**Add-on servo arm for teaching robot cars**

**Who and why**
- Makers of small teaching cars want a five-movement servo arm kit to pack with the car.
- Pupils build it, program it and see which servo moves what. The next class takes it apart and starts again.

**What it must do**
- Pick up a 30 mm practice cube of up to 15 g and set it down elsewhere.
- Tip out a 30 mm cup of beads, of the same weight, to either side.
- Reach 200 mm from the turning axis to the middle of the grip, at the level of the car's deck.
- Give each arm joint at least 150° of travel.
- Work in short moves with pauses.
- Survive a jaw being driven into the table by a wrong command.

**What it fits**
- Deck: flat, 4 mm thick, with an opening for a standard 9 g micro servo and two M2 holes 27.8 mm apart. No other holes may be added.
- Turning base: within an 80 mm circle on the deck.
- Mass on the car: 200 g at most.
- Supply: one 5 V rail, 4 A in all.
- Control: five three-pin servo ports at 2.54 mm pitch, about 50 mm from the turning axis and just below the deck.

**Use and build**
- Dry classrooms at room temperature.
- Built with cross-head screwdrivers, pliers and a small spanner. No glue or solder.

**Volume and maker**
- 3,000 kits a year.
- The maker is a sheet-cutting and kit-packing shop. It can't have moulds made, and it does no assembly.

## Design

**What the shoulder has to lift**

The deck opening takes a 9 g size servo, so I start from that size and see whether it can carry the arm. A metal-gear micro servo weighs 13.4 g and stalls at 0.18 N m on 4.8 V. I count a third of that, 0.06 N m, as its steady rating.

The shoulder ends up 48.5 mm above the deck. Links that stretch to just 200 mm would reach at most √(200² − 48.5²) = 194 mm at deck level. I therefore take 75 mm from shoulder to elbow and 160 mm from elbow to grip. That is 235 mm stretched and, with the upper arm level, its lowest place, about 229 mm at deck level.

Stretched level, the moments about the shoulder are 42 g at 38 mm, 33 g at 125, 22 g at 180, 16 g at 213 and the cube's 15 g at 235. Together they make 0.16 N m. With the grip at the required 200 mm the same sum gives about 0.14. The elbow sees about 0.08. The servo can move this but not hold it for long.

Standard-size servos at shoulder and elbow would have more in hand, but at some 40 g each they add 53 g and take the arm from about 160 g to 213, past the limit. A parallelogram with the elbow servo at the base would about halve the shoulder's torque. At 150° of travel, though, it comes within 15° of dead centre, where its lever shrinks to a quarter and its play grows fourfold. It also hides which servo moves which joint. I drive all four arm joints straight from horns and accept short moves. Between them the arm waits with the upper arm upright and the elbow folded 135°. Empty, shoulder and elbow then each hold 0.06 × cos 45° = 0.04 N m.

The fifth movement could pitch the wrist or roll it. Shoulder and elbow already tilt the hand forward and back, but only roll tips a cup out sideways. I choose roll, so the hand tilts with the forearm.

**Flat plates that pupils can take apart**

With no moulds, the structure is cut sheet. Aluminium at 3 mm would bring the plates to 136 g and the arm to about 236 g. Plywood's thickness wanders, and its tabs wear with each rebuild. I choose 3 mm acrylic, all laser-cut: 18 plates of 13 shapes, about 17,000 mm² an arm, or 60 g. The horns' hubs also suit 3 mm, since their arms start that far up.

Plates meet at right angles by tabs in slots, with an M3 screw into a nut held in a T-shaped slot. Slots are 0.3 mm larger than tabs, because the sheet varies by 0.15 and the cut by 0.1. The countersunk heads sit on the rims of plain holes and stand 1.55 mm proud. They wedge the acrylic, so these screws must be tightened gently, to 0.1 N m at most. If rims crack in trial rebuilds, screws 2 mm shorter with flat-seated heads must replace them, the heads at most 2 mm high so that those under the disc clear the deck screws' tips.

**Two cheeks at shoulder and elbow**

One plate a link would hang the arm sideways on a spline engaged only 2.5 mm. I use pairs, with a horn on one side and an M3 stud on the other. The upper arm carries both servos in one plate, their cases toward the middle. A plain plate lies opposite, across a 35 mm nylon standoff.

That stock length sets the width. The horn's seat lies 10 mm beyond the servo plate's ear face. So 10 + 35, less 3 for the idle plate, 2.4 for the stud's nut and 0.2 of clearance, leaves 39.4 mm between the uprights. The forearm plates take the same gap, and so does the width of the hand.

Each horn is centred by its hub in a 7.4 mm hole and clocked by two 1.7 mm tapping screws in 2.2 mm holes, the smallest the laser cuts in this sheet. A single horn can still shift (0.25 + 0.1)/13.5, or 1.5° each way, if its screws slip.

**A base that may tip, but not far**

The base servo hangs under the deck and its horn carries a 70 mm disc. A bearing ring would need more holes in the deck. Instead four acrylic skids snap into the disc and, pushed home, end 0.3 mm above the deck. Those fore and aft stand 24.8 mm out, so the disc tips 0.7° before one bears, which is about 3 mm at full reach. The skid then carries 0.16/0.0248 = 6.5 N. Its friction asks perhaps 0.05 N m of the base servo.

**One servo for two fingers**

A second gripper servo would need a sixth port. I mesh the finger roots 1:1 and drive one of them. The roots have twelve tooth places on 18.3 mm centres, one of them taken by the finger itself, with 0.4 mm of backlash for the laser's sake. A plastic-gear 9 g servo of 0.15 N m is enough here and saves 4 g at the far end. Each jaw presses with 0.15/(2 × 0.052) = 1.4 N at stall. At a steady third of that, friction of 0.3 still holds twice the cube's weight.

Parallel jaws would need extra links and pivots. Mine are parallel only when shut: on a 30 mm cube they lean some 18° and hold by the heels of their soft caps.

Each finger is two plates, spaced 3 mm apart and tied at the knuckles. Only the lower driven plate is screwed to the horn, so it alone takes a blow at the root. A stalled elbow presses 0.18/0.16 = 1.1 N, and the forearm's weight adds 0.4. I design for twice that, 3 N flatwise. At the outer horn screw 3.2 mm of width is left, so the stress is 3 × 36.5/(3.2 × 3²/6) = 23 MPa in bending, before the hole's own concentration and the twist that the bent finger adds. It is the weakest section in the arm.

**Leads**

The servos' leads are 250 mm long. Pulled straight at full stretch, the wrist's needs some 180 mm to reach its port, which leaves too little for loops round three turning joints, and the gripper's needs more. Both get a 200 mm extension, with the couplings tied to the standoff. The other three plug in directly.

**Building and servicing it**

Servos are centred first. Horns go on their plates, then the turntable is built and set on the base servo. The upper arm follows, its shoulder spline pressed sideways into the horn. The forearm is joined round the wrist plate and fitted at the elbow. Only then does the plain plate slide over both studs. Its locknuts are run down and backed off just over half a turn, for 0.3 mm of play. The hand and fingers come last, and then the plugs. Each lead is laid as its servo goes in, the wrist's through its plate ahead of the case. Each servo comes out by its horn screw and ear screws, though the wrist's and gripper's need the cable tie cut, the elbow's and shoulder's need the plain plate off first, and the base's the whole upper arm.

**Check against the brief**

- Reach at deck level, 200 mm: met, about 229 in free air. Over a surface at that level the gripper's servo would touch first at full stretch, but it is clear at 200.
- Short moves with pauses: not shown. The waiting pose holds 0.04 N m against 0.06 when empty, but 0.08 × cos 45° = 0.06 with the cube, and a lift takes 0.14. How long moves and pauses must be has to be worked out from the servo's heating.
- Travel, 150°: the servos give 180° at all four arm joints. The leads' free run is to be tested.
- 15 g cube at that reach: 0.14 N m against 0.18 at stall, so it lifts on paper. It is over twice the steady rating, and the shoulder servo will run hot if held there, as will any servo that a wrong command leaves stalled. To be tested.
- Servos safe to touch: missed. A hot case can burn a pupil, so before any kit goes to a school each servo must have its current cut when it is overloaded for too long, and the model that follows has nothing for this. A resettable fuse in each red wire would have to pass the 0.8 × 0.14/0.18 = 0.6 A of a full lift for some seconds, yet trip at the 0.8 A of a stall. One that small has about an ohm, which cuts the stall itself to 5/(5/0.8 + 1) = 0.7 A, so it must trip there, barely above the lift. It also takes 0.6 V from the shoulder servo just where it has little torque in hand. Stopping a port's pulses after a set time needs no parts, but the car can't tell a stalled servo from one that is holding, so it would let go of the waiting arm too. Still to be worked out are the fuse's rating, by trials on stalled servos, whether the arm then still lifts the cube, and whether the car's maker can put a fuse behind each port.
- 30 mm cube: the jaws open well past it, with some 43 mm between the caps at 25.5° of their 130°. Met, with the leaning grip noted above.
- Tipping a cup out to either side: 90° of roll each way lays it on its side. As it was picked up with the forearm sloping down, raising the forearm above level then turns its mouth downward. To be tested.
- Mass, 200 g: met at about 160 (60 of plates, 63 of servos, some 40 of hardware and leads).
- Base circle, 80 mm: met, 70.
- Supply, 4 A: to be tested. Five servos at about 0.8 A stalled take all of it, with no margin. The car's maker must still say whether its board shares that rail.
- Jaw driven into the table: to be tested, at 23 MPa in the finger for twice the expected force. The same blow pulls 3 × 79/2, or about 120 N, in the palm's single screw. Neither sum counts the arm's speed, up to 600° a second. That impact must be worked out before release, with the hole and the twist, and the fingers widened at the horn if they can't take it.
- Hand tools, no glue or solder: met, though a stud that turns with its locknut must be held by an offset screwdriver. The cable tie is cut at each rebuild, and the tapping screws will slowly wear the horns, so the kit needs spare ties and horns, which aren't in the model yet.
- Deck and ports: met, with two M2 screws 27.8 mm apart and five plugs at 2.54 mm pitch.
- Dry classrooms at room temperature: met, since acrylic softens only near 90 °C.
- No moulds or assembly: met, with plates cut and the rest bought. For 3,000 kits, 51 m² of plates a year, the cutting time is still to be worked out.

Two other weak spots stay. The whole hand overhangs the wrist servo's own bush, and the plain upper-arm plate turns on the studs' bare threads. The bush's side load has yet to be worked out, and the studs need sleeves if the plate's holes wear. Two spare slots in each forearm plate match tabs on the palm's sides, as a second place for the hand. I haven't worked out how far the fingers open there.

design.py (build123d, millimetres) builds the pieces and their assembly, and ends with product, the parts list, where each made piece names the folder of its shop programs. Its other words: bodies: what moves as one, the first standing still; joins: how the copies of a body hold; joints: a tree, each at 0 in the pose drawn; flexible: thin and springy; couples: gears, screws, belts and cables; cables: drawn only; order: each copy with the way it comes from, and how far; show: about six seconds of the product at work; stands: false if it is held, hung or bolted down; mounted: what a wall, door or bench holds; hosted: borne by the machine named in part_of; part_of: the larger machine; in_place: wound, tied or threaded where it sits; carries: the load of its use; yearly: how many are made in a year; spec: the ratings, loads, sizes and flows of such a product; drives: what moves each axis; tools: tool points with their payload. Part 1 of 2:

FILE: design.py
"""Five-servo teaching arm for a small robot car: laser-cut acrylic plates, tabbed and screwed together."""
import math

from build123d import *


# Sheet, tabs and screw joints
SHEET = 3  # extruded, within 0.15
TAB_PLAY = 0.3  # outlasts the cut's 0.1 and the sheet's 0.15
LEAD_IN = 0.3  # on tabs, prongs and the horns' hubs and sockets
SLOT_W = SHEET + TAB_PLAY
M3_HOLE = 3.2
M2_HOLE = 2.2
CORNER_R = 2
T_SLOT_DEPTH = 7
NUT_POCKET = (5.7, 2.6)  # holds an ISO 4032 M3 nut by its flats
NUT_SEAT = 2  # from a plate's edge to the face that its nut bears on
GAP = 39.4  # between the uprights, and between the forearm plates
END_PLAY = 0.3  # under the locknuts of the shoulder and elbow studs

# Micro servo of the MG90S and SG90 pattern; heights are from the underside of its ears
CASE_L, CASE_W, CASE_EDGE_R = 22.8, 12.2, 0.6
SEAMS, SEAM_W = (-10, -1.5), 0.2  # between floor, middle and gear cover
CASE_SCREWS, CASE_SCREW_D, CASE_SCREW_SINK = (19.2, 8.6), 2.4, 0.5  # four, from below
WINDOW = (23.2, 12.6)  # cut-out for the standard 9 g servo case
EARS_L, EAR_T, EAR_PITCH, EAR_HOLE, EAR_SLIT = 32.3, 2.5, 27.8, 2, 1.1
SHAFT_OFFSET = 5.3  # from the middle of the case
CASE_TOP = 6.8
ARM_BOTTOM, ARM_COLLAR_TOP, ARM_SPLINE_TOP = -17.5, 11, 15  # MG90S: 28.5 high, 32.5 over the spline
GRIP_BOTTOM, GRIP_COLLAR_TOP, GRIP_SPLINE_TOP = -15.9, 10.8, 13.8  # SG90
ARM_BEVEL = 3  # across the MG90S's floor at the output's end; the lead leaves in it, and so goes through a window ahead of the case
COLLAR_D, COVER_D, COVER_AT = 11.6, 5.6, 5.6
PIP_D, PIP_H, PIP_AT = 3, 0.3, 11.2  # on the gear cover, over the motor's pinion
SPLINE_D, SPLINE_TEETH, SPLINE_DEPTH, SPLINE_FOOT = 4.8, 21, 0.25, 11.3
OUTPUT_THREAD = 5.5  # depth of the M2 thread in the spline
LEAD_EXIT = 2.5  # the SG90's, above the bottom of its case
WIRE_D = 1.2

# Horns; heights are from the inner face of the plate they carry
HORN_HUB_D, HORN_HUB_TOP = 7.2, 5.5
HORN_T, HORN_ROOT_W, HORN_TIP_D = 2, 5.6, 4
ARM_SOCKET, GRIP_SOCKET, HORN_FLOOR = 2.5, 1.8, 3.8  # the splines' sockets and the screw's seat
HORN_HOLES = (6, 8.5, 11, 13.5, 16)  # as moulded in the horns that come with both servos
HORN_PILOT = 1.2
ARM_SEAT, GRIP_SEAT = ARM_SPLINE_TOP - ARM_SOCKET, GRIP_SPLINE_TOP - GRIP_SOCKET  # that inner face, above the underside of the ears
# A plate is centred by its horn's hub and clocked by two screws in shear: it can shift 1.1 degrees on a double horn and 1.5 on a single one
HUB_HOLE = HORN_HUB_D + 0.2
TAPPING_HOLE = 2.2
SPARE_HORN_HOLE = 3
INNER_SCREW, OUTER_SCREW = HORN_HOLES[1::2]

# Turntable
DISC_D = 70
DISC_Z = ARM_SEAT - ARM_BOTTOM
DECK_T = 4  # the base servo is bolted under the car's deck, whose top lies 6 below the disc
SPARE_HOLE_AT = (16.6, 20.2)
SKID_AT = (24.8, 28.6)  # fore and aft, and to each side
SKID_SLOT_L = 10
SKID_HEAD_W, SKID_HEAD_H = 13, 5.7  # the disc may sink 0.3 before a skid bears
PRONG_L, PRONG_GAP, PRONG_PLAY = 6.2, 4.4, 0.1
BARB, BARB_AT, BARB_LAND = 0.4, 3.2, 0.4  # catches 0.3 on top of the disc
SKID_WEB, SKID_WEB_R = 1.8, 1  # the gap runs on into the head, whose web lets the barbs through with 5 N at 1% strain
UPRIGHT_W, SHOULDER_H = 21.6, 39.5
UPRIGHT_TAB = 4.6
UPRIGHT_T_SLOT = 8.2
UPRIGHT_SPARE_HOLE_AT = 18.5

# Upper arm and forearm
UPPER_ARM = 75  # shoulder to elbow
FOREARM = 68.5  # elbow to the middle of the wrist servo plate
FOREARM_L = 90
LINK_END_R, LINK_WAIST, LINK_OVERHANG = 11.5, 14.3, 1
STANDOFF_L, STANDOFF_AF, STANDOFF_THREAD = 35, 5, 8  # leaves room for a nut between the plates at each idle pivot
WRIST_PLATE_H = 32.4
WRIST_TAB, WRIST_TAB_AT = 4, 7.2
SPARE_SLOT_L, SPARE_SLOT_PITCH = 5, 15  # unused; they match the palm's side tabs
SPARE_SLOT_AT, SPARE_SLOT_TILT = (54, -5.8), -7

# Hand; lengths are from the middle of the horn plate
HORN_PLATE_H = 22
HORN_PLATE_T_SLOT = 6
PALM_SCREW_AT = 0.5  # forward, so that its nut passes the wrist servo's gear cover
PALM_TAB, PALM_TAB_AT = 7.6, 13
PALM_BACK, PALM_FRONT = 4, 35.8
PALM_SIDE_TAB, PALM_SIDE_TAB_AT = 4.4, 19
FINGER_PIVOT, FINGER_PITCH = 24.3, 18.3

# Fingers
TEETH, PRESSURE_ANGLE = 12, 20
TOOTH_TIP_R, TOOTH_ROOT_R, TOOTH_T, TOOTH_LAND, TOOTH_FILLET = 10.4, 7.2, 2.2, 0.6, 0.5
TOOTH_PHASE = 360 / TEETH / 4  # a quarter pitch each way, so that the jaws close on the centre line
FINGER_W = 5.4  # at the outer horn screw it is the arm's weakest section: flatwise it bears 4.4 N at the tip
PHALANX = (21.8, 15.7)  # pivot to first knuckle, first to second
KNUCKLE_D = (8.3, 11)
KNUCKLE_BEND, TIP_BEND = 18.5, 48
JAW_REACH, JAW_DROP, JAW_T = 18.9, 14.4, 3.4  # from the second knuckle to the centre of the tip
SPACER_D, SHORT_SPACER, LONG_SPACER = 7, 3, 4  # the long one stands on the pivot's nut and sets both gears level
FINGER_LIFT = GRIP_SEAT - EAR_T - SHEET  # of both fingers above the palm
FINGER_PLAY = 0.2  # of the idle finger along its pivot, set with that nut
FINGER_STACK = 2 * SHEET + SHORT_SPACER
# Tip cap as stretched over a jaw: x, y from the centre of the tip, heading, width, height, corner radius
CAP_ROWS = [(-10.5, 5.1, -48, 6.6, 10.2, 1), (-8.8, 3.1, -45, 7, 10.3, 1.1), (-6.9, 1.3, -36, 7.7, 10.4, 1.3), (-4.6, 0.4, -22, 6.6, 10.4, 1.4),
            (-2.2, 0.1, -10, 5.3, 10.4, 1.6), (0, 0, -3, 4.8, 10.3, 1.7), (1.8, 0, 0, 4, 9.8, 1.7), (3.1, 0, 0, 2.9, 7, 1.3), (3.8, 0, 0, 1.2, 3, 0.5)]

# Fasteners
M3_NUT, M2_NUT = (5.5, 2.4), (4, 1.6)  # across flats, height
M3_HEAD, M2_HEAD = (5.6, 2.4), (4, 1.6)  # pan heads: across, height
LOCKNUT_H = 4
CSK_HEAD_D, CSK_RIM = 5.6, 0.35
CSK_SHANK = 1.5 - CSK_HEAD_D / 2 - CSK_RIM  # where the cone ends
CSK_PROUD = CSK_RIM + (CSK_HEAD_D - M3_HOLE) / 2  # the cone seats on the rim of a plain hole
PLATE_SCREW_L, STANDOFF_SCREW_L, PAN_SCREW_L, FINGER_PIVOT_L = 10, 12, 14, 25  # lengths
HORN_SCREW_L, EAR_SCREW_L = 6, 10
TAPPING_D, TAPPING_L, TAPPING_HEAD = 1.7, 7, (4.2, 1.2)

# Servo plugs and their ports on the car
PIN_PITCH, PIN, PIN_L, PORTS = 2.54, 0.64, 6, 5
PLUG_W, PLUG_T, PLUG_L, CONTACT_GRIP = 7.8, 2.5, 14, 0.04
HEADER_AT = (37, 31, 11.5)
EXTENSIONS = 2
COUPLING_Y, TIE_SLANT = 2, 45  # their joints lie across the standoff, one on the other, and are tied to it
TIE_W, TIE_T, TIE_HEAD = 2.5, 1, (5, 4.7, 3.6)

# Travel, in degrees
SERVO_TRAVEL = 180
ELBOW_FOLD = 135  # from straight; where each servo's travel lies
JAWS_SHUT, JAW_TRAVEL = 19.5, 130  # the first phalanx's angle when the caps meet, and how far it opens; the teeth have 1.5 degrees of play each way
# The grip's travel ends with the caps lightly pressed; the controller is taught that limit while closing, with the play taken up
GRIP_REACH = 52  # from the finger pivots to the middle of the shut jaws, in mm

SHOULDER_ANGLE = 53  # upper arm above level
FOREARM_ANGLE = -53.5
WRIST_ANGLE = 0
FINGER_ANGLE = 45  # first phalanx, outward from straight ahead

UPRIGHT_TAB_AT = (UPRIGHT_W - UPRIGHT_TAB) / 2
SIDE_Y = (GAP + SHEET) / 2
KNUCKLE_1 = Pos(PHALANX[0], 0) * Rot(0, 0, -KNUCKLE_BEND)
KNUCKLE_2 = KNUCKLE_1 * Pos(PHALANX[1], 0)
JAW = KNUCKLE_2 * Pos(JAW_REACH, -JAW_DROP)
SKID_PLACES = [Rot(0, 0, 90 * k) * Pos(0, SKID_AT[(k + 1) % 2]) for k in range(4)]
# Where the leads leave the servos: z along the lead, x across it
CASE_END = CASE_L / 2 - SHAFT_OFFSET
ARM_EXIT = Pos(CASE_END - ARM_BEVEL / 2, 0, ARM_BOTTOM + ARM_BEVEL / 2) * Rot(0, 135, 90)
GRIP_EXIT = Pos(CASE_END, 0, GRIP_BOTTOM + LEAD_EXIT) * Rot(0, 90, 90)
ON_BASE = (Align.CENTER, Align.CENTER, Align.MIN)
FROM_EDGE = (Align.MIN, Align.CENTER)


def polar(radius, degrees):
    return radius * math.cos(math.radians(degrees)), radius * math.sin(math.radians(degrees))


def tabs(width, pitch):
    """Two tabs, one sheet long, that stand on a plate's edge and point along +x."""
    with BuildSketch() as pair:
        with GridLocations(0, pitch, 1, 2):
            Rectangle(SHEET, width, align=FROM_EDGE)
        chamfer(pair.vertices().group_by(Axis.X)[-1], LEAD_IN)
    return pair.sketch


def t_slot(depth=T_SLOT_DEPTH):
    """Way for an M3 screw, from a plate's edge along +x, crossed by the pocket for its nut."""
    with BuildSketch() as slot:
        Rectangle(depth, M3_HOLE, align=FROM_EDGE)
        with Locations((NUT_SEAT, 0)):
            Rectangle(NUT_POCKET[1], NUT_POCKET[0], align=FROM_EDGE)
    return slot.sketch


def servo_window():
    """Cut-out and ear holes for a micro servo whose output is at the origin and whose long end is toward -x."""
    with BuildSketch() as window:
        with Locations((-SHAFT_OFFSET, 0)):
            Rectangle(*WINDOW)
            with GridLocations(EAR_PITCH, 0, 2, 1):
                Circle(M2_HOLE / 2)
    return window.sketch


def horn_seat(arms):
    """Holes for a horn's hub, at the origin, and for its two screws: both in a single arm, one in each of two."""
    with BuildSketch() as seat:
        Circle(HUB_HOLE / 2)
        with PolarLocations(OUTER_SCREW, arms):
            Circle(TAPPING_HOLE / 2)
        with PolarLocations(INNER_SCREW, arms):
            Circle((TAPPING_HOLE if arms == 1 else SPARE_HORN_HOLE) / 2)
    return seat.sketch


def link_outline(length):
    """Waisted link with round ends, its first pivot at the origin."""
    half, waist = length / 2 - LINK_END_R, LINK_WAIST / 2
    flank_r = (half**2 + waist**2 - LINK_END_R**2) / (2 * (LINK_END_R - waist))
    dx, dy = polar(LINK_END_R, math.degrees(math.acos(half / (flank_r + LINK_END_R))))
    mid = half - LINK_OVERHANG
    left, right = mid - half + dx, mid + half - dx
    with BuildSketch() as link:
        with BuildLine():
            ThreePointArc((left, dy), (mid, waist), (right, dy))
            ThreePointArc((right, dy), (mid + length / 2, 0), (right, -dy))
            ThreePointArc((right, -dy), (mid, -waist), (left, -dy))
            ThreePointArc((left, -dy), (mid - length / 2, 0), (left, dy))
        make_face()
    return link.sketch


def upright_blank():
    """Upright with the shoulder axis at the origin and its foot toward +x."""
    with BuildSketch() as upright:
        Circle(UPRIGHT_W / 2)
        Rectangle(SHOULDER_H, UPRIGHT_W, align=FROM_EDGE)
        with Locations((SHOULDER_H, 0)):
            add(tabs(UPRIGHT_TAB, 2 * UPRIGHT_TAB_AT))
            add(t_slot(UPRIGHT_T_SLOT), rotation=180, mode=Mode.SUBTRACT)
    return upright.sketch


def forearm_blank():
    """Forearm plate with the elbow at the origin, slotted for the wrist servo plate."""
    with BuildSketch() as forearm:
        add(link_outline(FOREARM_L))
        with Locations((FOREARM, 0)):
            Circle(M3_HOLE / 2, mode=Mode.SUBTRACT)
            with GridLocations(0, 2 * WRIST_TAB_AT, 1, 2):
                Rectangle(SLOT_W, WRIST_TAB + TAB_PLAY, mode=Mode.SUBTRACT)
        with Locations(Pos(*SPARE_SLOT_AT) * Rot(0, 0, SPARE_SLOT_TILT)):
            with GridLocations(SPARE_SLOT_PITCH, 0, 2, 1):
                Rectangle(SPARE_SLOT_L, SLOT_W, mode=Mode.SUBTRACT)
    return forearm.sketch


def tooth():
    """One slim involute tooth along +x, relieved toward its tip."""
    pitch_r = FINGER_PITCH / 2
    base_r = pitch_r * math.cos(math.radians(PRESSURE_ANGLE))

    def involute(radius):
        angle = math.acos(base_r / radius)
        return math.tan(angle) - angle

    flank = [polar(r, math.degrees(TOOTH_T / FINGER_PITCH + involute(pitch_r) - involute(r))) for r in (base_r, pitch_r)]
    flank.append((TOOTH_TIP_R, TOOTH_LAND / 2))
    other = [(x, -y) for x, y in flank]
    foot_x, foot_y = TOOTH_ROOT_R - 1, flank[0][1]
    with BuildSketch() as one:
        with BuildLine():
            Polyline(flank[0], (foot_x, foot_y), (foot_x, -foot_y), other[0])
            ThreePointArc(*other)
            Line(other[-1], flank[-1])
            ThreePointArc(*flank)
        make_face()
    return one.sketch


def jaw_outline():
    """From the second knuckle to the tip: a slanted bar that ends in the flat jaw."""
    run = JAW_DROP / math.tan(math.radians(TIP_BEND))
    side_x, side_y = polar(FINGER_W / 2, 90 - TIP_BEND)
    mitre = FINGER_W / 2 / math.sin(math.radians(TIP_BEND)) - JAW_T / 2 / math.tan(math.radians(TIP_BEND))
    back, face = JAW_T / 2 - JAW_DROP, -JAW_T / 2 - JAW_DROP
    with BuildSketch() as jaw:
        with BuildLine():
            Polyline((JAW_REACH, back), (run + mitre, back), (side_x, side_y), (-side_x, -side_y), (run - mitre, face), (JAW_REACH, face))
            ThreePointArc((JAW_REACH, face), (JAW_REACH + JAW_T / 2, -JAW_DROP), (JAW_REACH, back))
        make_face()
    return jaw.sketch


def finger_blank(phase):
    """Finger with its toothed root at the origin; it bends toward -y."""
    with BuildSketch() as finger:
        Circle(TOOTH_ROOT_R)
        with PolarLocations(0, TEETH - 1, start_angle=phase + 360 / TEETH, angular_range=360 - 360 / TEETH):
            add(tooth())
        fillet([v for v in finger.vertices() if abs(math.hypot(v.X, v.Y) - TOOTH_ROOT_R) < 0.01 and abs(v.Y) > 0.01], TOOTH_FILLET)
        Rectangle(PHALANX[0], FINGER_W, align=FROM_EDGE)
        with Locations(KNUCKLE_1):
            Circle(KNUCKLE_D[0] / 2)
            Rectangle(PHALANX[1], FINGER_W, align=FROM_EDGE)
        with Locations(KNUCKLE_2):
            Circle(KNUCKLE_D[1] / 2)
            add(jaw_outline())
        with Locations(KNUCKLE_1, KNUCKLE_2):
            Circle(M3_HOLE / 2, mode=Mode.SUBTRACT)
    return finger.sketch


def make_turntable_disc():
    with BuildPart() as disc:
        with BuildSketch():
            Circle(DISC_D / 2)
            add(horn_seat(2), mode=Mode.SUBTRACT)
            with GridLocations(0, 2 * SIDE_Y, 1, 2):  # the uprights' feet
                Circle(M3_HOLE / 2, mode=Mode.SUBTRACT)
                with GridLocations(2 * UPRIGHT_TAB_AT, 0, 2, 1):
                    Rectangle(UPRIGHT_TAB + TAB_PLAY, SLOT_W, mode=Mode.SUBTRACT)
            with GridLocations(2 * SPARE_HOLE_AT[0], 2 * SPARE_HOLE_AT[1], 2, 2):
                Circle(M3_HOLE / 2, mode=Mode.SUBTRACT)
            with Locations(*SKID_PLACES):
                Rectangle(SKID_SLOT_L, SLOT_W, mode=Mode.SUBTRACT)
        extrude(amount=SHEET)
    return disc.part


def make_skid():
    """Its barbed prongs snap into a slot of the disc, and its round head props the disc on the car's deck when the arm tips."""
    flank = SKID_SLOT_L / 2 - PRONG_PLAY
    side = [(SKID_HEAD_W / 2, 0), (flank, 0), (flank, BARB_AT), (flank + BARB, BARB_AT), (flank + BARB, BARB_AT + BARB_LAND), (flank - LEAD_IN, PRONG_L)]
    with BuildPart() as skid:
        with BuildSketch():
            with BuildLine():
                ThreePointArc((-SKID_HEAD_W / 2, 0), (0, -SKID_HEAD_H), side[0])
                Polyline(*side, *[(-x, y) for x, y in reversed(side)])
            make_face()
            with Locations((0, SKID_WEB - SKID_HEAD_H)):
                RectangleRounded(PRONG_GAP, SKID_HEAD_H + PRONG_L, SKID_WEB_R, align=(Align.CENTER, Align.MIN), mode=Mode.SUBTRACT)
        extrude(amount=SHEET)
    return skid.part


def make_driven_upright():
    with BuildPart() as upright:
        with BuildSketch():
            add(upright_blank())
            add(horn_seat(1), mode=Mode.SUBTRACT)
            with Locations((UPRIGHT_SPARE_HOLE_AT, 0)):
                Circle(TAPPING_HOLE / 2, mode=Mode.SUBTRACT)
        extrude(amount=SHEET)
    return upright.part


def make_idle_upright():
    with BuildPart() as upright:
        with BuildSketch():
            add(upright_blank())
            Circle(M3_HOLE / 2, mode=Mode.SUBTRACT)
        extrude(amount=SHEET)
    return upright.part


def make_upper_arm_servo_plate():
    with BuildPart() as plate:
        with BuildSketch():
            add(link_outline(UPPER_ARM + 2 * (LINK_END_R + LINK_OVERHANG)))
            with Locations((UPPER_ARM / 2, 0)):
                Circle(M3_HOLE / 2, mode=Mode.SUBTRACT)
                with PolarLocations(UPPER_ARM / 2, 2):
                    add(servo_window(), mode=Mode.SUBTRACT)
        extrude(amount=SHEET)
    return plate.part


def make_upper_arm_plain_plate():
    with BuildPart() as plate:
        with BuildSketch():
            add(link_outline(UPPER_ARM + 2 * (LINK_END_R + LINK_OVERHANG)))
            with Locations((0, 0), (UPPER_ARM / 2, 0), (UPPER_ARM, 0)):
                Circle(M3_HOLE / 2, mode=Mode.SUBTRACT)
        extrude(amount=SHEET)
    return plate.part


def make_driven_forearm_plate():
    with BuildPart() as plate:
        with BuildSketch():
            add(forearm_blank())
            add(horn_seat(1), mode=Mode.SUBTRACT)
        extrude(amount=SHEET)
    return plate.part


def make_idle_forearm_plate():
    with BuildPart() as plate:
        with BuildSketch():
            add(forearm_blank())
            Circle(M3_HOLE / 2, mode=Mode.SUBTRACT)
        extrude(amount=SHEET)
    return plate.part


def make_wrist_servo_plate():
    with BuildPart() as plate:
        with BuildSketch():
            RectangleRounded(WRIST_PLATE_H, GAP, CORNER_R)
            with PolarLocations(GAP / 2, 2, start_angle=90):
                add(tabs(WRIST_TAB, 2 * WRIST_TAB_AT))
                add(t_slot(), rotation=180, mode=Mode.SUBTRACT)
            with Locations((SHAFT_OFFSET, 0)):
                add(servo_window(), mode=Mode.SUBTRACT)
        extrude(amount=SHEET)
    return plate.part


def make_wrist_horn_plate():
    with BuildPart() as plate:
        with BuildSketch() as outline:
            Rectangle(GAP, HORN_PLATE_H)
            fillet(outline.vertices().group_by(Axis.Y)[0], CORNER_R)
            with Locations((0, HORN_PLATE_H / 2)):
                add(tabs(PALM_TAB, 2 * PALM_TAB_AT), rotation=90)
                add(t_slot(HORN_PLATE_T_SLOT), rotation=-90, mode=Mode.SUBTRACT)
            add(horn_seat(2), mode=Mode.SUBTRACT)
        extrude(amount=SHEET)
    return plate.part


def make_palm_plate():
    with BuildPart() as palm:
        with BuildSketch():
            with Locations((-PALM_BACK, 0)):
                RectangleRounded(PALM_BACK + PALM_FRONT, GAP, CORNER_R, align=FROM_EDGE)
            with Locations((PALM_SIDE_TAB_AT, 0)):
                with PolarLocations(GAP / 2, 2, start_angle=90):
                    add(tabs(PALM_SIDE_TAB, SPARE_SLOT_PITCH))
            with GridLocations(0, 2 * PALM_TAB_AT, 1, 2):
                Rectangle(SLOT_W, PALM_TAB + TAB_PLAY, mode=Mode.SUBTRACT)
            with Locations((PALM_SCREW_AT, 0), (FINGER_PIVOT, -FINGER_PITCH / 2)):
                Circle(M3_HOLE / 2, mode=Mode.SUBTRACT)
            with Locations((FINGER_PIVOT, FINGER_PITCH / 2)):
                add(servo_window(), mode=Mode.SUBTRACT)
        extrude(amount=SHEET)
    return palm.part


def make_driven_finger_plate():
    with BuildPart() as finger:
        with BuildSketch():
            add(finger_blank(-TOOTH_PHASE))
            add(horn_seat(1), mode=Mode.SUBTRACT)
        extrude(amount=SHEET)
    return finger.part


def make_idle_finger_plate():
    with BuildPart() as finger:
        with BuildSketch():
            add(finger_blank(TOOTH_PHASE))
            Circle(M3_HOLE / 2, mode=Mode.SUBTRACT)
        extrude(amount=SHEET)
    return finger.part


def make_tip_cap():
    """Round vinyl end cap, in the shape it takes when it is pushed over both plates of a finger."""
    with BuildPart() as cap:
        for x, y, heading, width, height, corner in CAP_ROWS:
            with BuildSketch(Plane((x, y, 0), x_dir=polar(1, heading + 90), z_dir=polar(1, heading))):
                RectangleRounded(width, height, corner)
        loft()
        with BuildSketch():
            with Locations((-JAW_REACH, JAW_DROP)):
                add(jaw_outline())
        extrude(amount=FINGER_STACK / 2, both=True, mode=Mode.SUBTRACT)
    return cap.part


def spline_section():
    """The micro servo's 21-tooth output spline."""
    return [polar(SPLINE_D / 2 - SPLINE_DEPTH * (k % 2), k * 180 / SPLINE_TEETH) for k in range(2 * SPLINE_TEETH)]


def make_servo_case(bottom, collar_top, lead_exit, bevel=0):
    """Three-part case of the bought unit, drawn solid round its motor, four spur stages, potentiometer and driver board."""
    with BuildPart() as case:
        with Locations((-SHAFT_OFFSET, 0, bottom)):
            Box(CASE_L, CASE_W, CASE_TOP - bottom, align=ON_BASE)
        if bevel:
            chamfer(case.edges().group_by(Axis.Z)[0].sort_by(Axis.X)[-1], bevel)
        fillet(case.edges(), CASE_EDGE_R)
        for seam in SEAMS:
            with BuildSketch(Plane.XY.offset(seam)):
                with Locations((-SHAFT_OFFSET, 0)):
                    Rectangle(CASE_L, CASE_W)
                    RectangleRounded(CASE_L - 2 * SEAM_W, CASE_W - 2 * SEAM_W, CASE_EDGE_R - SEAM_W, mode=Mode.SUBTRACT)
            extrude(amount=SEAM_W, mode=Mode.SUBTRACT)
        with BuildSketch():  # ears, slit from their holes to their ends
            with Locations((-SHAFT_OFFSET, 0)):
                RectangleRounded(EARS_L, CASE_W, CASE_EDGE_R)
                with PolarLocations(EAR_PITCH / 2, 2):
                    Circle(EAR_HOLE / 2, mode=Mode.SUBTRACT)
                    Rectangle(EAR_T, EAR_SLIT, align=FROM_EDGE, mode=Mode.SUBTRACT)
        extrude(amount=EAR_T)
        with BuildSketch():  # covers of the output gear and of the last idler
            Circle(COLLAR_D / 2)
            with Locations((-COVER_AT, 0)):
                Circle(COVER_D / 2)
        extrude(amount=collar_top)
        chamfer(case.edges().group_by(Axis.Z)[-1], 0.3)
        with Locations((-PIP_AT, 0, CASE_TOP)):
            Cylinder(PIP_D / 2, PIP_H, align=ON_BASE)
        with Locations((0, 0, collar_top)):  # output bush
            Hole(SPLINE_D / 2 + 0.05, collar_top - CASE_TOP)
        with Locations(Plane((-SHAFT_OFFSET, 0, bottom), z_dir=(0, 0, -1), x_dir=(1, 0, 0))):  # the sunk heads of the case screws
            with GridLocations(*CASE_SCREWS, 2, 2):
                Hole(CASE_SCREW_D / 2, CASE_SCREW_SINK + bevel)
                add(cross_recess(-CASE_SCREW_SINK - bevel, 0.7 * CASE_SCREW_D), mode=Mode.SUBTRACT)
        with Locations(lead_exit):
            Box(3 * WIRE_D + 0.6, WIRE_D + 0.6, 3, mode=Mode.SUBTRACT)
    return case.part


def make_servo_output(top):
    with BuildPart() as output:
        with Locations((0, 0, CASE_TOP)):
            Cylinder(SPLINE_D / 2, SPLINE_FOOT - CASE_TOP, align=ON_BASE)
        with BuildSketch(Plane.XY.offset(SPLINE_FOOT)):
            Polygon(*spline_section(), align=None)
        extrude(amount=top - SPLINE_FOOT)
        with Locations((0, 0, top)):
            Hole(1, OUTPUT_THREAD)
    return output.part


def make_horn(arms, socket):
    reach = HORN_HOLES[-1]
    with BuildPart() as horn:
        Cylinder(HORN_HUB_D / 2, HORN_HUB_TOP, align=ON_BASE)
        fillet(horn.edges().sort_by(Axis.Z)[-1], 0.4)
        chamfer(horn.edges().sort_by(Axis.Z)[0], LEAD_IN)
        with BuildSketch(Plane.XY.offset(SHEET)):
            with PolarLocations(0, arms):
                Polygon((0, -HORN_ROOT_W / 2), (reach, -HORN_TIP_D / 2), (reach, HORN_TIP_D / 2), (0, HORN_ROOT_W / 2), align=None)
                with Locations((reach, 0)):
                    Circle(HORN_TIP_D / 2)
                with Locations(*[(x, 0) for x in HORN_HOLES]):
                    Circle(HORN_PILOT / 2, mode=Mode.SUBTRACT)
        extrude(amount=HORN_T)
        with BuildSketch():
            Polygon(*spline_section(), align=None)
        extrude(amount=socket, mode=Mode.SUBTRACT)
        Cone(SPLINE_D / 2 + LEAD_IN, SPLINE_D / 2 - LEAD_IN, 2 * LEAD_IN, align=ON_BASE, mode=Mode.SUBTRACT)
        with Locations((0, 0, HORN_HUB_TOP)):
            CounterBoreHole(M2_HOLE / 2, SPLINE_D / 2, HORN_HUB_TOP - HORN_FLOOR)
    return horn.part


def cross_recess(top, width):
    """Driver recess in a screw head whose crown is at z = top."""
    with BuildPart() as recess:
        for plane in (Plane.XZ, Plane.YZ):
            with BuildSketch(plane):
                Polygon((-width / 2, top), (-width / 8, top - width / 2), (width / 8, top - width / 2), (width / 2, top), align=None)
            extrude(amount=width / 9, both=True)
    return recess.part


def make_pan_screw(d, length, head_d, head_h, point=0.12):
    """point: how far the tip is coned, in diameters."""
    with BuildPart() as screw:
        with BuildSketch(Plane.XZ):
            with BuildLine():
                Polyline((0.28 * head_d, head_h), (0, head_h), (0, -length), (d / 2 - min(point, 0.4) * d, -length), (d / 2, point * d - length),
                         (d / 2, 0), (head_d / 2, 0), (head_d / 2, 0.42 * head_h))
                RadiusArc((head_d / 2, 0.42 * head_h), (0.28 * head_d, head_h), -0.3 * head_d)
            make_face()
        revolve(axis=Axis.Z)
        add(cross_recess(head_h, min(0.54 * head_d, 1.6 * head_h)), mode=Mode.SUBTRACT)
    return screw.part


def make_countersunk_screw(length):
    """ISO 7046 M3; the top of its head is at z = 0."""
    with BuildPart() as screw:
        with BuildSketch(Plane.XZ):
            Polygon((0, 0), (0, -length), (1.2, -length), (1.5, 0.3 - length), (1.5, CSK_SHANK),
                    (CSK_HEAD_D / 2, -CSK_RIM), (CSK_HEAD_D / 2, 0), align=None)
        revolve(axis=Axis.Z)
        add(cross_recess(0, 3.2), mode=Mode.SUBTRACT)
    return screw.part


def make_nut(d, across, height, collar=0):
    """collar: the height of a locknut's insert above the hexagon."""
    with BuildPart() as nut:
        with BuildSketch():
            RegularPolygon(across / 2, 6, major_radius=False)
        extrude(amount=height)
        with BuildSketch(Plane.XZ):
            Polygon((0, 0), (across / 2, 0), (0.6 * across, 0.06 * across), (0.6 * across, height - 0.06 * across), (across / 2, height), (0, height), align=None)
        revolve(axis=Axis.Z, mode=Mode.INTERSECT)
        if collar:
            with Locations((0, 0, height)):
                Cylinder(across / 2 - 0.15, collar, align=ON_BASE)
            fillet(nut.edges().sort_by(Axis.Z)[-1], 0.5)
        Hole(d / 2)
    return nut.part


def make_spacer(length):
    with BuildPart() as spacer:
        Cylinder(SPACER_D / 2, length, align=ON_BASE)
        chamfer(spacer.edges().filter_by(GeomType.CIRCLE), 0.2)
        Hole(M3_HOLE / 2)
    return spacer.part


def make_standoff():
    with BuildPart() as standoff:
        with BuildSketch():
            RegularPolygon(STANDOFF_AF / 2, 6, major_radius=False)
        extrude(amount=STANDOFF_L)
        with Locations(Plane.XY.offset(STANDOFF_L), Plane.YX):
            Hole(1.5, STANDOFF_THREAD)
    return standoff.part


def make_plug():
    """JR servo plug, three contacts at 2.54, with the usual bevels along one side."""
    with BuildPart() as plug:
        with BuildSketch() as section:
            Rectangle(PLUG_W, PLUG_T)
            chamfer(section.vertices().group_by(Axis.Y)[-1], 0.6)
        extrude(amount=PLUG_L)
        with GridLocations(PIN_PITCH, 0, 3, 1):
            Box(PIN - CONTACT_GRIP, PIN, PIN_L + 0.5, align=ON_BASE, mode=Mode.SUBTRACT)
            with Locations((0, 0, PLUG_L)):
                Hole(WIRE_D / 2 + 0.1, 4)
    return plug.part


def make_extension_plug():
    """Male end of the extension lead; it meets the servo's plug on z = 0."""
    with BuildPart() as plug:
        Box(PLUG_W, PLUG_T, PLUG_L, align=(Align.CENTER, Align.CENTER, Align.MAX))
        with GridLocations(PIN_PITCH, 0, 3, 1):
            Box(PIN, PIN, PIN_L, align=ON_BASE)
            with Locations(Plane.YX.offset(PLUG_L)):
                Hole(WIRE_D / 2 + 0.1, 4)
    return plug.part


def make_cable_tie():
    """Drawn tight, aslant, round the standoff at the origin and the couplings on top of it; its tail is cut off."""
    flat, corner = STANDOFF_AF / 2, STANDOFF_AF / math.sqrt(3)
    run, rise = polar(1, TIE_SLANT)
    top = flat + EXTENSIONS * PLUG_T
    side = [((x + TIE_W / 2 * rise) / run, z) for x, z in ((corner / 2, -flat), (corner, 0), (PLUG_W / 2, flat), (PLUG_W / 2, top))]
    with BuildPart() as tie:
        with BuildSketch(Plane.XZ):
            bundle = Polygon(*side, *[(-x, z) for x, z in reversed(side)], align=None)
            offset(amount=TIE_T)
            add(bundle, mode=Mode.SUBTRACT)
        extrude(amount=TIE_W / 2, both=True)
        with Locations((-TIE_HEAD[0] / 2, 0, top)):
            Box(*TIE_HEAD, align=ON_BASE)
        fillet(tie.edges().group_by(Axis.Z)[-1], TIE_T / 3)
    return tie.part


def make_header():
    """The five three-pin servo ports of the car's board; the plugs seat on z = 0."""
    with BuildPart() as header:
        Box(3 * PIN_PITCH, PORTS * PIN_PITCH, PIN_PITCH, align=(Align.CENTER, Align.CENTER, Align.MAX))
        with GridLocations(PIN_PITCH, PIN_PITCH, 3, PORTS):
            Box(PIN, PIN, PIN_L, align=ON_BASE)
    return header.part


# Link frames: x along the link, y toward the horn side, z to the link's upper side
turret = Pos(0, 0, DISC_Z + SHEET + SHOULDER_H) * Rot(0, 0, 180)
upper = turret * Rot(0, -SHOULDER_ANGLE, 0)
fore = upper * Pos(UPPER_ARM, 0, 0) * Rot(0, SHOULDER_ANGLE - FOREARM_ANGLE, 0)
hand = fore * Pos(FOREARM + ARM_SEAT + SHEET, 0, -SHAFT_OFFSET) * Rot(WRIST_ANGLE, 0, 0)
palm = hand * Pos(0, 0, HORN_PLATE_H / 2)
NEAR, FAR = Rot(-90, 0, 0), Rot(90, 0, 0)  # turn a piece's z toward the horn side, or away from it
EAR_Y = GAP / 2 - ARM_SEAT
PLAIN_Y = EAR_Y + EAR_T - STANDOFF_L  # inner face of the plain upper-arm plate

# Servo cases, and the frames of their horns
base_servo = Pos(0, 0, DISC_Z - ARM_SEAT)
shoulder_servo = upper * Pos(0, EAR_Y, 0) * NEAR * Rot(0, 0, 180)
elbow_servo = upper * Pos(UPPER_ARM, EAR_Y, 0) * NEAR
wrist_servo = fore * Pos(FOREARM + SHEET / 2, 0, -SHAFT_OFFSET) * Rot(0, 90, 0)
grip_servo = palm * Pos(FINGER_PIVOT, FINGER_PITCH / 2, -EAR_T)
disc = Pos(0, 0, DISC_Z)
shoulder_hub = turret * Pos(0, GAP / 2, 0) * NEAR * Rot(0, 0, 90)
elbow_hub = fore * Pos(0, GAP / 2, 0) * NEAR
wrist_hub = wrist_servo * Pos(0, 0, ARM_SEAT) * Rot(0, 0, 90 + WRIST_ANGLE)
grip_hub = grip_servo * Pos(0, 0, GRIP_SEAT) * Rot(0, 0, FINGER_ANGLE)
finger_post = palm * Pos(FINGER_PIVOT, -FINGER_PITCH / 2, SHEET)  # its screw is clamped to the palm between a nut and a locknut
idle_hub = finger_post * Pos(0, 0, FINGER_LIFT) * Rot(0, 0, -FINGER_ANGLE)
FLIP = Rot(180, 0, 0)
driven_finger, idle_finger = grip_hub, idle_hub * Pos(0, 0, FINGER_STACK) * FLIP

ARM_HUBS = [disc, shoulder_hub, elbow_hub, wrist_hub]
EARS = [Pos(-SHAFT_OFFSET + way * EAR_PITCH / 2, 0) for way in (1, -1)]
# Ear screws: the head's seat, on the plate or, at the wrist, on the ear
EAR_SEATS = [servo * ear * Pos(0, 0, EAR_T + (0 if servo is wrist_servo else SHEET))
             for servo in (shoulder_servo, elbow_servo, wrist_servo, grip_servo) for ear in EARS]
ONE_ARM, TWO_ARMS = (INNER_SCREW, OUTER_SCREW), (OUTER_SCREW, -OUTER_SCREW)
TAPPING_SEATS = [hub * Pos(x, 0) * FLIP for hub, holes in (
    (disc, TWO_ARMS), (shoulder_hub, ONE_ARM), (elbow_hub, ONE_ARM), (wrist_hub, TWO_ARMS), (grip_hub, ONE_ARM)) for x in holes]
# T-slot joints: on the outer face of the slotted plate, z along the screw and out of the joint, x square to the tabbed plate
T_JOINTS = [disc * Pos(0, -SIDE_Y) * FLIP * Rot(0, 0, 90), disc * Pos(0, SIDE_Y) * FLIP * Rot(0, 0, 90),
            fore * Pos(FOREARM, GAP / 2 + SHEET, 0) * NEAR, fore * Pos(FOREARM, -GAP / 2 - SHEET, 0) * FAR,
            palm * Pos(PALM_SCREW_AT, 0, SHEET)]
STANDOFF_SEATS = [upper * Pos(UPPER_ARM / 2, EAR_Y + EAR_T + SHEET, 0) * NEAR, upper * Pos(UPPER_ARM / 2, PLAIN_Y - SHEET, 0) * FAR]
# Idle pivots: a nut locks each screw to the upright or the forearm plate as a stud, which points outward through the plain plate
PIVOTS = [upper * Pos(x, PLAIN_Y, 0) * FAR for x in (0, UPPER_ARM)]
STUDS = [link * Pos(0, -GAP / 2, 0) * FAR for link in (turret, fore)]
TIES = [hub * Pos(knuckle.position.X, way * knuckle.position.Y) for hub, way in ((grip_hub, 1), (idle_hub, -1)) for knuckle in (KNUCKLE_1, KNUCKLE_2)]
SOCKETS = [Pos(*HEADER_AT) * Pos(0, (k - PORTS // 2) * PIN_PITCH) for k in range(PORTS)]
crossing = upper * Pos(UPPER_ARM / 2, COUPLING_Y, 0)
COUPLINGS = [crossing * Pos(0, 0, (STANDOFF_AF + PLUG_T) / 2 + k * PLUG_T) * Rot(0, 90, 90) for k in range(EXTENSIONS)]
grip_coupling, wrist_coupling = COUPLINGS

if __name__ == "__main__":
    skid, driven_finger_plate, idle_finger_plate, tip_cap = make_skid(), make_driven_finger_plate(), make_idle_finger_plate(), make_tip_cap()
    arm_case, arm_output = make_servo_case(ARM_BOTTOM, ARM_COLLAR_TOP, ARM_EXIT, ARM_BEVEL), make_servo_output(ARM_SPLINE_TOP)
    single_horn, double_horn = make_horn(1, ARM_SOCKET), make_horn(2, ARM_SOCKET)
    horn_screw, deck_screw, ear_screw = (make_pan_screw(2, length, *M2_HEAD) for length in (HORN_SCREW_L, EAR_SCREW_L, EAR_SCREW_L))
    pan_screw = make_pan_screw(3, PAN_SCREW_L, *M3_HEAD)
    tapping_screw, plate_screw = make_pan_screw(TAPPING_D, TAPPING_L, *TAPPING_HEAD, point=0.8), make_countersunk_screw(PLATE_SCREW_L)
    standoff_screw = make_countersunk_screw(STANDOFF_SCREW_L)
    ear_nut, nut, locknut = make_nut(2, *M2_NUT), make_nut(3, *M3_NUT), make_nut(3, *M3_NUT, LOCKNUT_H - M3_NUT[1])
    short_spacer, plug, extension_plug = make_spacer(SHORT_SPACER), make_plug(), make_extension_plug()
    assembly = Compound(children=[
        disc * make_turntable_disc(),  # Turntable disc-1
        *[disc * place * Pos(0, SHEET / 2) * FAR * skid for place in SKID_PLACES],  # Skid
        shoulder_hub * make_driven_upright(),  # Driven upright-1
        shoulder_hub * Pos(0, 0, -GAP - SHEET) * make_idle_upright(),  # Idle upright-1
        upper * Pos(0, EAR_Y + EAR_T, 0) * NEAR * make_upper_arm_servo_plate(),  # Upper arm servo plate-1
        PIVOTS[0] * make_upper_arm_plain_plate(),  # Upper arm plain plate-1
        fore * Pos(0, GAP / 2 + SHEET, 0) * FAR * make_driven_forearm_plate(),  # Driven forearm plate-1
        fore * Pos(0, -GAP / 2, 0) * FAR * make_idle_forearm_plate(),  # Idle forearm plate-1
        wrist_servo * Pos(-SHAFT_OFFSET, 0, -SHEET) * make_wrist_servo_plate(),  # Wrist servo plate-1
        wrist_hub * make_wrist_horn_plate(),  # Wrist horn plate-1
        palm * make_palm_plate(),  # Palm plate-1
        *[driven_finger * Pos(0, 0, z) * driven_finger_plate for z in (0, FINGER_STACK - SHEET)],  # Driven finger plate
        *[idle_finger * Pos(0, 0, z) * idle_finger_plate for z in (FINGER_STACK - SHEET, 0)],  # Idle finger plate
        *[finger * JAW * Pos(0, 0, FINGER_STACK / 2) * tip_cap for finger in (driven_finger, idle_finger)],  # Tip cap
        *[servo * arm_case for servo in (base_servo, shoulder_servo, elbow_servo, wrist_servo)],  # Arm servo case
        *[hub * Pos(0, 0, -ARM_SEAT) * arm_output for hub in ARM_HUBS],  # Arm servo output
        grip_servo * make_servo_case(GRIP_BOTTOM, GRIP_COLLAR_TOP, GRIP_EXIT),  # Grip servo case-1
        grip_hub * Pos(0, 0, -GRIP_SEAT) * make_servo_output(GRIP_SPLINE_TOP),  # Grip servo output-1
        *[hub * double_horn for hub in (disc, wrist_hub)],  # Double horn
        *[hub * single_horn for hub in (shoulder_hub, elbow_hub)],  # Single horn
        grip_hub * make_horn(1, GRIP_SOCKET),  # Grip horn-1
        *[hub * Pos(0, 0, HORN_FLOOR) * horn_screw for hub in (*ARM_HUBS, grip_hub)],  # Horn screw
        *[seat * tapping_screw for seat in TAPPING_SEATS],  # Tapping screw
        *[base_servo * ear * FLIP * deck_screw for ear in EARS],  # Deck screw
        *[seat * ear_screw for seat in EAR_SEATS],  # Ear screw
        *[seat * Pos(0, 0, -SHEET - EAR_T - M2_NUT[1]) * ear_nut for seat in EAR_SEATS],  # Ear nut
        *[base_servo * ear * Pos(0, 0, EAR_T + DECK_T) * ear_nut for ear in EARS],  # Ear nut
        *[seat * Pos(0, 0, CSK_PROUD) * plate_screw for seat in T_JOINTS],  # Plate screw
        *[seat * Pos(0, 0, CSK_PROUD) * standoff_screw for seat in STANDOFF_SEATS],  # Standoff screw
        *[seat * Pos(0, 0, -SHEET - NUT_SEAT - M3_NUT[1]) * nut for seat in T_JOINTS],  # Nut
        upper * Pos(UPPER_ARM / 2, PLAIN_Y, 0) * NEAR * make_standoff(),  # Standoff-1
        *[stud * FLIP * pan_screw for stud in STUDS],  # Pan screw
        *[pivot * Pos(0, 0, SHEET + END_PLAY) * locknut for pivot in PIVOTS],  # Locknut
        *[tie * Pos(0, 0, FINGER_STACK) * pan_screw for tie in TIES],  # Pan screw
        *[tie * FLIP * nut for tie in TIES],  # Nut
        *[place * Pos(0, 0, SHEET) * short_spacer for place in (*TIES, idle_hub)],  # Short spacer
        *[stud * Pos(0, 0, SHEET) * nut for stud in STUDS],  # Nut
        finger_post * nut,  # Nut-12
        finger_post * Pos(0, 0, M3_NUT[1]) * make_spacer(LONG_SPACER),  # Long spacer-1
        idle_hub * Pos(0, 0, FINGER_STACK + CSK_PROUD + FINGER_PLAY / 2) * make_countersunk_screw(FINGER_PIVOT_L),  # Finger pivot screw-1
        finger_post * Pos(0, 0, -SHEET) * FLIP * locknut,  # Locknut-3
        Pos(*HEADER_AT) * make_header(),  # Servo header-1
        *[socket * plug for socket in (*SOCKETS, *COUPLINGS)],  # Servo plug
        *[coupling * extension_plug for coupling in COUPLINGS],  # Extension plug
        crossing * Rot(0, 0, TIE_SLANT) * make_cable_tie(),  # Cable tie-1
    ])


def at(frame, *point):
    return [round(v, 3) for v in (frame * Pos(*point)).position]


def way(frame, *direction):
    return [round(v, 5) for v in (frame * Pos(*direction)).position - frame.position]


def copies(name, *numbers):
    return [f"{name}-{n}" for n in numbers]


def put(names, frame, direction, travel=20):
    return {"put": names, "from": way(frame, *direction), "travel": travel}


def slip(names, frame, *moves):
    return {"put": names, "path": [way(frame, *move) for move in moves]}


def horn_on(plate, horn, hub, *screws):
    """The steps that screw a horn to its plate."""
    return [{"put": [plate]}, put([horn], hub, UP), *[put([screw], hub, DOWN) for screw in copies("Tapping screw", *screws)]]


def bolt_servo(units, servo, direction, *ears):
    return [put(units, servo, direction, 35), put(copies("Ear screw", *ears), servo, UP), put(copies("Ear nut", *ears), servo, DOWN, 25)]


def stud_on(plate, stud, screw, nut):
    """The steps that lock a pivot screw to its plate."""
    return [{"put": [plate]}, put([screw], stud, DOWN), put([nut], stud, UP)]


def arm_servo(n):
    return [f"Arm servo case-{n}", f"Arm servo output-{n}"]


def thread(male, d, pitch, top, bottom):
    return {"male": male, "d": d, "pitch": pitch, "from": [0, 0, top], "to": [0, 0, bottom]}


def from_servo(body, lead_exit):
    """Where a lead leaves its servo: body, a frame with z along the lead and x across it, and the pitch of its wires."""
    return body, lead_exit * Pos(0, 0, -1), WIRE_D


def from_coupling(coupling):
    return "upper arm", coupling * Pos(0, 0, 2 - PLUG_L) * FLIP, PIN_PITCH


def into_plug(body, plug):
    return body, plug * Pos(0, 0, PLUG_L - 2) * FLIP, PIN_PITCH


def lead(start, route, end):
    """Flat three-wire lead. route: body, point, and the way from the brown wire to the orange one."""
    def terminal(body, frame, pitch, neighbour):
        across = Vector(way(frame, 1, 0, 0))
        return body, frame.position, across * math.copysign(1, across.dot(Vector(neighbour[2]))), pitch

    stops = [terminal(*start, route[0]), *[(on, Vector(point), Vector(across), WIRE_D) for on, point, across in route], terminal(*end, route[-1])]
    legs = [(b[1] - a[1]).normalized() for a, b in zip(stops, stops[1:])]
    headings = [Vector(way(start[1], *UP)), *[(a + b).normalized() for a, b in zip(legs, legs[1:])], Vector(way(end[1], *UP))]
    return [{"d": WIRE_D, "finish": colour, "through": [
        [on, [round(v, 2) for v in point + (across - heading * across.dot(heading)).normalized() * pitch * k], [round(v, 3) for v in heading]]
        for (on, point, across, pitch), heading in zip(stops, headings)]}
        for k, colour in ((-1, "#7d4e3e plastic"), (0, "#dc3a2c plastic"), (1, "#f7941e plastic"))]


UP, DOWN, AHEAD, IN, OUT = (0, 0, 1), (0, 0, -1), (1, 0, 0), (0, -1, 0), (0, 1, 0)
UNPLUG = ARM_SOCKET + 2  # draws a spline out of its horn and past the screw heads
PLATES = ["Turntable disc", "Skid", "Driven upright", "Idle upright", "Upper arm servo plate", "Upper arm plain plate", "Driven forearm plate",
          "Idle forearm plate", "Wrist servo plate", "Wrist horn plate", "Palm plate", "Driven finger plate", "Idle finger plate"]
ARM_JOINTS = ("base", "shoulder", "elbow", "wrist")
ARM_STALL, GRIP_STALL = 0.18, 0.15
MG90S = "hobby servo MG90S, micro 13 g, metal gears, 4.8 to 6 V, 0.18 N m"
SG90 = "hobby servo SG90, micro 9 g, plastic gears, 4.8 to 6 V, 0.15 N m"
BRIGHT = {"material": "steel", "finish": "nickel"}
BLACK_NYLON = {"material": "pa6", "finish": "#1a1a1c plastic"}
WHITE_NYLON = {"material": "pa6", "finish": "natural white nylon"}
X, Y, BACK, SLANT = (1, 0, 0), (0, 1, 0), (-1, 0, 0), (-1, 1, 0)

product = {
    "name": "Five-servo robot arm for a teaching car",
    "yearly": 3000,
    "part_of": "robot car",
    "stands": False,

    # The car's deck, between the base servo's ears and their nuts, and its board, under the header, are left out
    "mounted": ["Arm servo case-1", *copies("Deck screw", 1, 2), *copies("Ear nut", 9, 10), "Servo header-1"],
    "pieces": {
        **{name: {"folder": name.lower().replace(" ", "_"), "material": "acrylic", "finish": "#0e0e10 gloss plastic"} for name in PLATES},
        "Arm servo case": {"bought": MG90S, "material": "pc", "finish": "#2e2622 plastic", "grams": 12.7},
        "Arm servo output": {"bought": MG90S, "material": "brass", "finish": "brass", "grams": 0.7,
                             "threads": [thread(False, 2, 0.4, ARM_SPLINE_TOP, ARM_SPLINE_TOP - OUTPUT_THREAD)]},
        "Grip servo case": {"bought": SG90, "material": "pc", "finish": "translucent #2a5fd8 plastic", "grams": 8.7},
        "Grip servo output": {"bought": SG90, "material": "pom", "finish": "white plastic", "grams": 0.3,
                              "threads": [thread(False, 2, 0.4, GRIP_SPLINE_TOP, GRIP_SPLINE_TOP - OUTPUT_THREAD)]},
        "Double horn": {"bought": "MG90S horn, double arm, 21-tooth spline", **BLACK_NYLON, "grams": 0.45},
        "Single horn": {"bought": "MG90S horn, single arm, 21-tooth spline", **BLACK_NYLON, "grams": 0.3},
        "Grip horn": {"bought": "SG90 horn, single arm, 21-tooth spline", **BLACK_NYLON, "grams": 0.3},
        "Tip cap": {"bought": "round end cap, bore 7, 16 long", "material": "rubber", "finish": "#1c1c1e plastic", "grams": 0.5},
        "Horn screw": {"bought": "ISO7045 M2x6", **BRIGHT},
        "Deck screw": {"bought": "ISO7045 M2x10", **BRIGHT, "hosted": True},
        "Ear screw": {"bought": "ISO7045 M2x10", **BRIGHT},
        "Pan screw": {"bought": "ISO7045 M3x14", **BRIGHT},
        "Ear nut": {"bought": "ISO4032 M2", **BRIGHT},
        "Nut": {"bought": "ISO4032 M3", **BRIGHT},
        "Locknut": {"bought": "ISO10511 M3", **BRIGHT},
        "Plate screw": {"bought": "ISO7046 M3x10 countersunk screw, cross recess", **BRIGHT, "grams": 0.6, "threads": [thread(True, 3, 0.5, CSK_SHANK, -PLATE_SCREW_L)]},
        "Standoff screw": {"bought": "ISO7046 M3x12 countersunk screw, cross recess", **BRIGHT, "grams": 0.7, "threads": [thread(True, 3, 0.5, CSK_SHANK, -STANDOFF_SCREW_L)]},
        "Finger pivot screw": {"bought": "ISO7046 M3x25 countersunk screw, cross recess", **BRIGHT, "grams": 1.3, "threads": [thread(True, 3, 0.5, CSK_SHANK, -FINGER_PIVOT_L)]},
        "Tapping screw": {"bought": "tapping screw 1.7 x 7, large pan head, cross recess", **BRIGHT, "grams": 0.18,
                          "threads": [thread(True, TAPPING_D, -0.6, 0, -TAPPING_L)]},
        "Short spacer": {"bought": "round spacer M3 x 3, bore 3.2, outside 7, nylon", **WHITE_NYLON, "grams": 0.1},
        "Long spacer": {"bought": "round spacer M3 x 4, bore 3.2, outside 7, nylon", **WHITE_NYLON, "grams": 0.14},
        "Standoff": {"bought": "hexagon standoff M3 x 35, female-female, 5 across flats, nylon", **BLACK_NYLON, "grams": 0.75,
                     "threads": [thread(False, 3, 0.5, 0, STANDOFF_THREAD), thread(False, 3, 0.5, STANDOFF_L, STANDOFF_L - STANDOFF_THREAD)]},
        "Servo plug": {"bought": "JR servo plug, 3 contacts, 2.54 mm pitch, 3 A", **BLACK_NYLON, "grams": 0.4},
        "Extension plug": {"bought": "servo extension lead 200 long, male end, 3 pins, 2.54 mm pitch, 3 A", **BLACK_NYLON, "grams": 0.5},
        "Cable tie": {"bought": "cable tie 2.5 x 100, nylon, 80 N", **WHITE_NYLON, "grams": 0.15, "flexible": True},
        "Servo header": {"bought": "pin header 3x5, 2.54 mm pitch, straight, 3 A", **BLACK_NYLON, "grams": 0.8},
    },
    "bodies": {  # the five plugs on the header count with the car
        "car": ["Arm servo case-1", *copies("Deck screw", 1, 2), *copies("Ear nut", 9, 10), "Servo header-1", *copies("Servo plug", 1, 2, 3, 4, 5)],
        "turntable": ["Turntable disc-1", *copies("Skid", 1, 2, 3, 4), "Driven upright-1", "Idle upright-1", *copies("Arm servo output", 1, 2), "Double horn-1",
                      "Single horn-1", *copies("Horn screw", 1, 2), *copies("Tapping screw", 1, 2, 3, 4), *copies("Plate screw", 1, 2), *copies("Nut", 1, 2, 10),
                      "Pan screw-1", "Locknut-1"],
        "upper arm": ["Upper arm servo plate-1", "Upper arm plain plate-1", *copies("Arm servo case", 2, 3), *copies("Ear screw", 1, 2, 3, 4),
                      *copies("Ear nut", 1, 2, 3, 4), "Standoff-1", *copies("Standoff screw", 1, 2), *copies("Servo plug", 6, 7),
                      *copies("Extension plug", 1, 2), "Cable tie-1"],
        "forearm": ["Driven forearm plate-1", "Idle forearm plate-1", "Wrist servo plate-1", "Arm servo output-3", "Single horn-2", "Horn screw-3",
                    *copies("Tapping screw", 5, 6), "Arm servo case-4", *copies("Ear screw", 5, 6), *copies("Ear nut", 5, 6), *copies("Plate screw", 3, 4),
                    *copies("Nut", 3, 4, 11), "Pan screw-2", "Locknut-2"],
        "hand": ["Wrist horn plate-1", "Palm plate-1", "Arm servo output-4", "Double horn-2", "Horn screw-4", *copies("Tapping screw", 7, 8), "Grip servo case-1",
                 *copies("Ear screw", 7, 8), *copies("Ear nut", 7, 8), "Plate screw-5", *copies("Nut", 5, 12), "Long spacer-1", "Finger pivot screw-1", "Locknut-3"],
        "driven finger": [*copies("Driven finger plate", 1, 2), "Grip servo output-1", "Grip horn-1", "Horn screw-5", *copies("Tapping screw", 9, 10),
                          *copies("Pan screw", 3, 4), *copies("Nut", 6, 7), *copies("Short spacer", 1, 2), "Tip cap-1"],
        "idle finger": [*copies("Idle finger plate", 1, 2), *copies("Pan screw", 5, 6), *copies("Nut", 8, 9), *copies("Short spacer", 3, 4, 5), "Tip cap-2"],
    },
    "joins": [
        *[[skid, "Turntable disc-1", "snap"] for skid in copies("Skid", 1, 2, 3, 4)],
        # The caps are stretched 13 to 30% over both plates and round the jaw's bend, and are drawn as they then sit
        *[[cap, plate, "press"] for cap, finger in (("Tip cap-1", "Driven finger plate"), ("Tip cap-2", "Idle finger plate")) for plate in copies(finger, 1, 2)],
        # The plugs hold by their three sprung contacts, and pull off by hand
        *[[plug, "Servo header-1", "press"] for plug in copies("Servo plug", 1, 2, 3, 4, 5)],
        ["Servo plug-6", "Extension plug-1", "press"], ["Servo plug-7", "Extension plug-2", "press"],
        *[["Cable tie-1", held, "tie"] for held in ("Standoff-1", *copies("Servo plug", 6, 7), *copies("Extension plug", 1, 2))]],
    "joints": [
        {"name": "base", "type": "hinge", "on": "car", "moves": "turntable", "at": at(disc, 0, 0, 0), "axis": [0, 0, 1], "range": [-SERVO_TRAVEL / 2, SERVO_TRAVEL / 2]},
        {"name": "shoulder", "type": "hinge", "on": "turntable", "moves": "upper arm", "at": at(upper, 0, 0, 0), "axis": [0, 1, 0],
         "range": [-SHOULDER_ANGLE, SERVO_TRAVEL - SHOULDER_ANGLE]},
        {"name": "elbow", "type": "hinge", "on": "upper arm", "moves": "forearm", "at": at(fore, 0, 0, 0), "axis": [0, 1, 0],
         "range": [SHOULDER_ANGLE - FOREARM_ANGLE - ELBOW_FOLD, SHOULDER_ANGLE - FOREARM_ANGLE - ELBOW_FOLD + SERVO_TRAVEL]},
        {"name": "wrist", "type": "hinge", "on": "forearm", "moves": "hand", "at": at(hand, 0, 0, 0), "axis": way(hand, *AHEAD),
         "range": [-SERVO_TRAVEL / 2 - WRIST_ANGLE, SERVO_TRAVEL / 2 - WRIST_ANGLE]},
        {"name": "grip", "type": "hinge", "on": "hand", "moves": "driven finger", "at": at(grip_hub, 0, 0, 0), "axis": way(hand, *UP),
         "range": [JAWS_SHUT - FINGER_ANGLE, JAWS_SHUT + JAW_TRAVEL - FINGER_ANGLE]},
        {"name": "second finger", "type": "hinge", "on": "hand", "moves": "idle finger", "at": at(idle_hub, 0, 0, 0), "axis": way(hand, *UP),
         "range": [FINGER_ANGLE - JAWS_SHUT - JAW_TRAVEL, FINGER_ANGLE - JAWS_SHUT]},
    ],
    "couples": [{"follows": "second finger", "drive": "grip", "ratio": -1, "between": ["Idle finger plate-1", "Driven finger plate-1"]}],
    "drives": [
        *[{"joint": joint, "by": arm_servo(n), "rated": 0.06, "peak": ARM_STALL, "speed": 600, "brake": False} for n, joint in enumerate(ARM_JOINTS, 1)],
        {"joint": "grip", "by": ["Grip servo case-1", "Grip servo output-1"], "rated": 0.05, "peak": GRIP_STALL, "speed": 500, "brake": False}],
    "tools": [{"on": "Palm plate-1", "at": at(palm, FINGER_PIVOT + GRIP_REACH, 0, SHEET + FINGER_LIFT + FINGER_STACK / 2), "payload_kg": 0.015}],
    "carries": [{"on": copies("Tip cap", 1, 2), "newtons": 0.15}],
    # Supply: one 5 V rail from the car's regulator and its two 18650 cells, which must give 4 A; the car's power switch cuts it.
    # Each servo holds its own H-bridge and potentiometer and stalls at 0.8 A; its lead is brown for ground, red for 5 V, orange for the 50 Hz pulse.
    # The header has no shroud, but with 5 V on the middle pin a reversed plug does no harm. Ports: 1 shoulder, 2 elbow, 3 grip, 4 wrist, 5 base
    # The arm has no fuse, brakes, sensors or stop button: the cells, their protection and the switch are the car's
    # All five leads are 250 long and both extensions 200. Over the joints' whole travel the shoulder's needs 180, the elbow's 225, the wrist's 155
    # and each extension under 180; the gripper's hangs free in a loop of its whole length, and pulled straight needs 200.
    # The spare length of the wrist's lead is folded beside its coupling, and that of the others lies coiled on the car
    "cables": [
        *lead(from_servo("upper arm", shoulder_servo * ARM_EXIT), [
            ("upper arm", (4.5, 11, 62), (-0.8, 1, 0)), ("turntable", (1, 9.5, 54), (-0.6, 1, 0)), ("turntable", (3, 8.5, 47.5), (-0.6, 1, -0.4)),
            ("turntable", (10, 6, 43.5), Y), ("car", (27, 3, 43.5), Y), ("car", (34.5, 3, 38), Y), ("car", (42, 6, 26.5), (-0.6, 1, 0)),
            ("car", (45, 14, 19.5), (-1, 0.3, 0)), ("car", (47.5, 27.5, 18), BACK), ("car", (49.5, 36.5, 22.5), BACK), ("car", (48, 36, 31), BACK),
            ("car", (42, 28.5, 34), BACK)], into_plug("car", SOCKETS[0])),
        *lead(from_servo("upper arm", elbow_servo * ARM_EXIT), [
            ("upper arm", (-54, 11, 138.5), (0.3, 0.6, 1)), ("upper arm", (-60, 6.5, 133), (1, 0.5, 0.3)), ("upper arm", (-62, 3.5, 122.5), (1, 0.2, 0)),
            ("upper arm", (-61, 4, 109.5), (1, 0.5, 0)), ("upper arm", (-50, 3, 84.5), (0.9, 1, 0)), ("upper arm", (-38, 3, 68.5), (0.8, 1, 0)),
            ("upper arm", (-25, 2, 58.5), (0.6, 1, 0)), ("upper arm", (-12, 1, 56.5), Y), ("upper arm", (0.5, 0, 59.5), Y),
            ("car", (16, 4, 60.5), (-0.5, 1, 0)), ("car", (28, 15, 54.5), SLANT), ("car", (35, 28, 41.5), BACK)], into_plug("car", SOCKETS[1])),
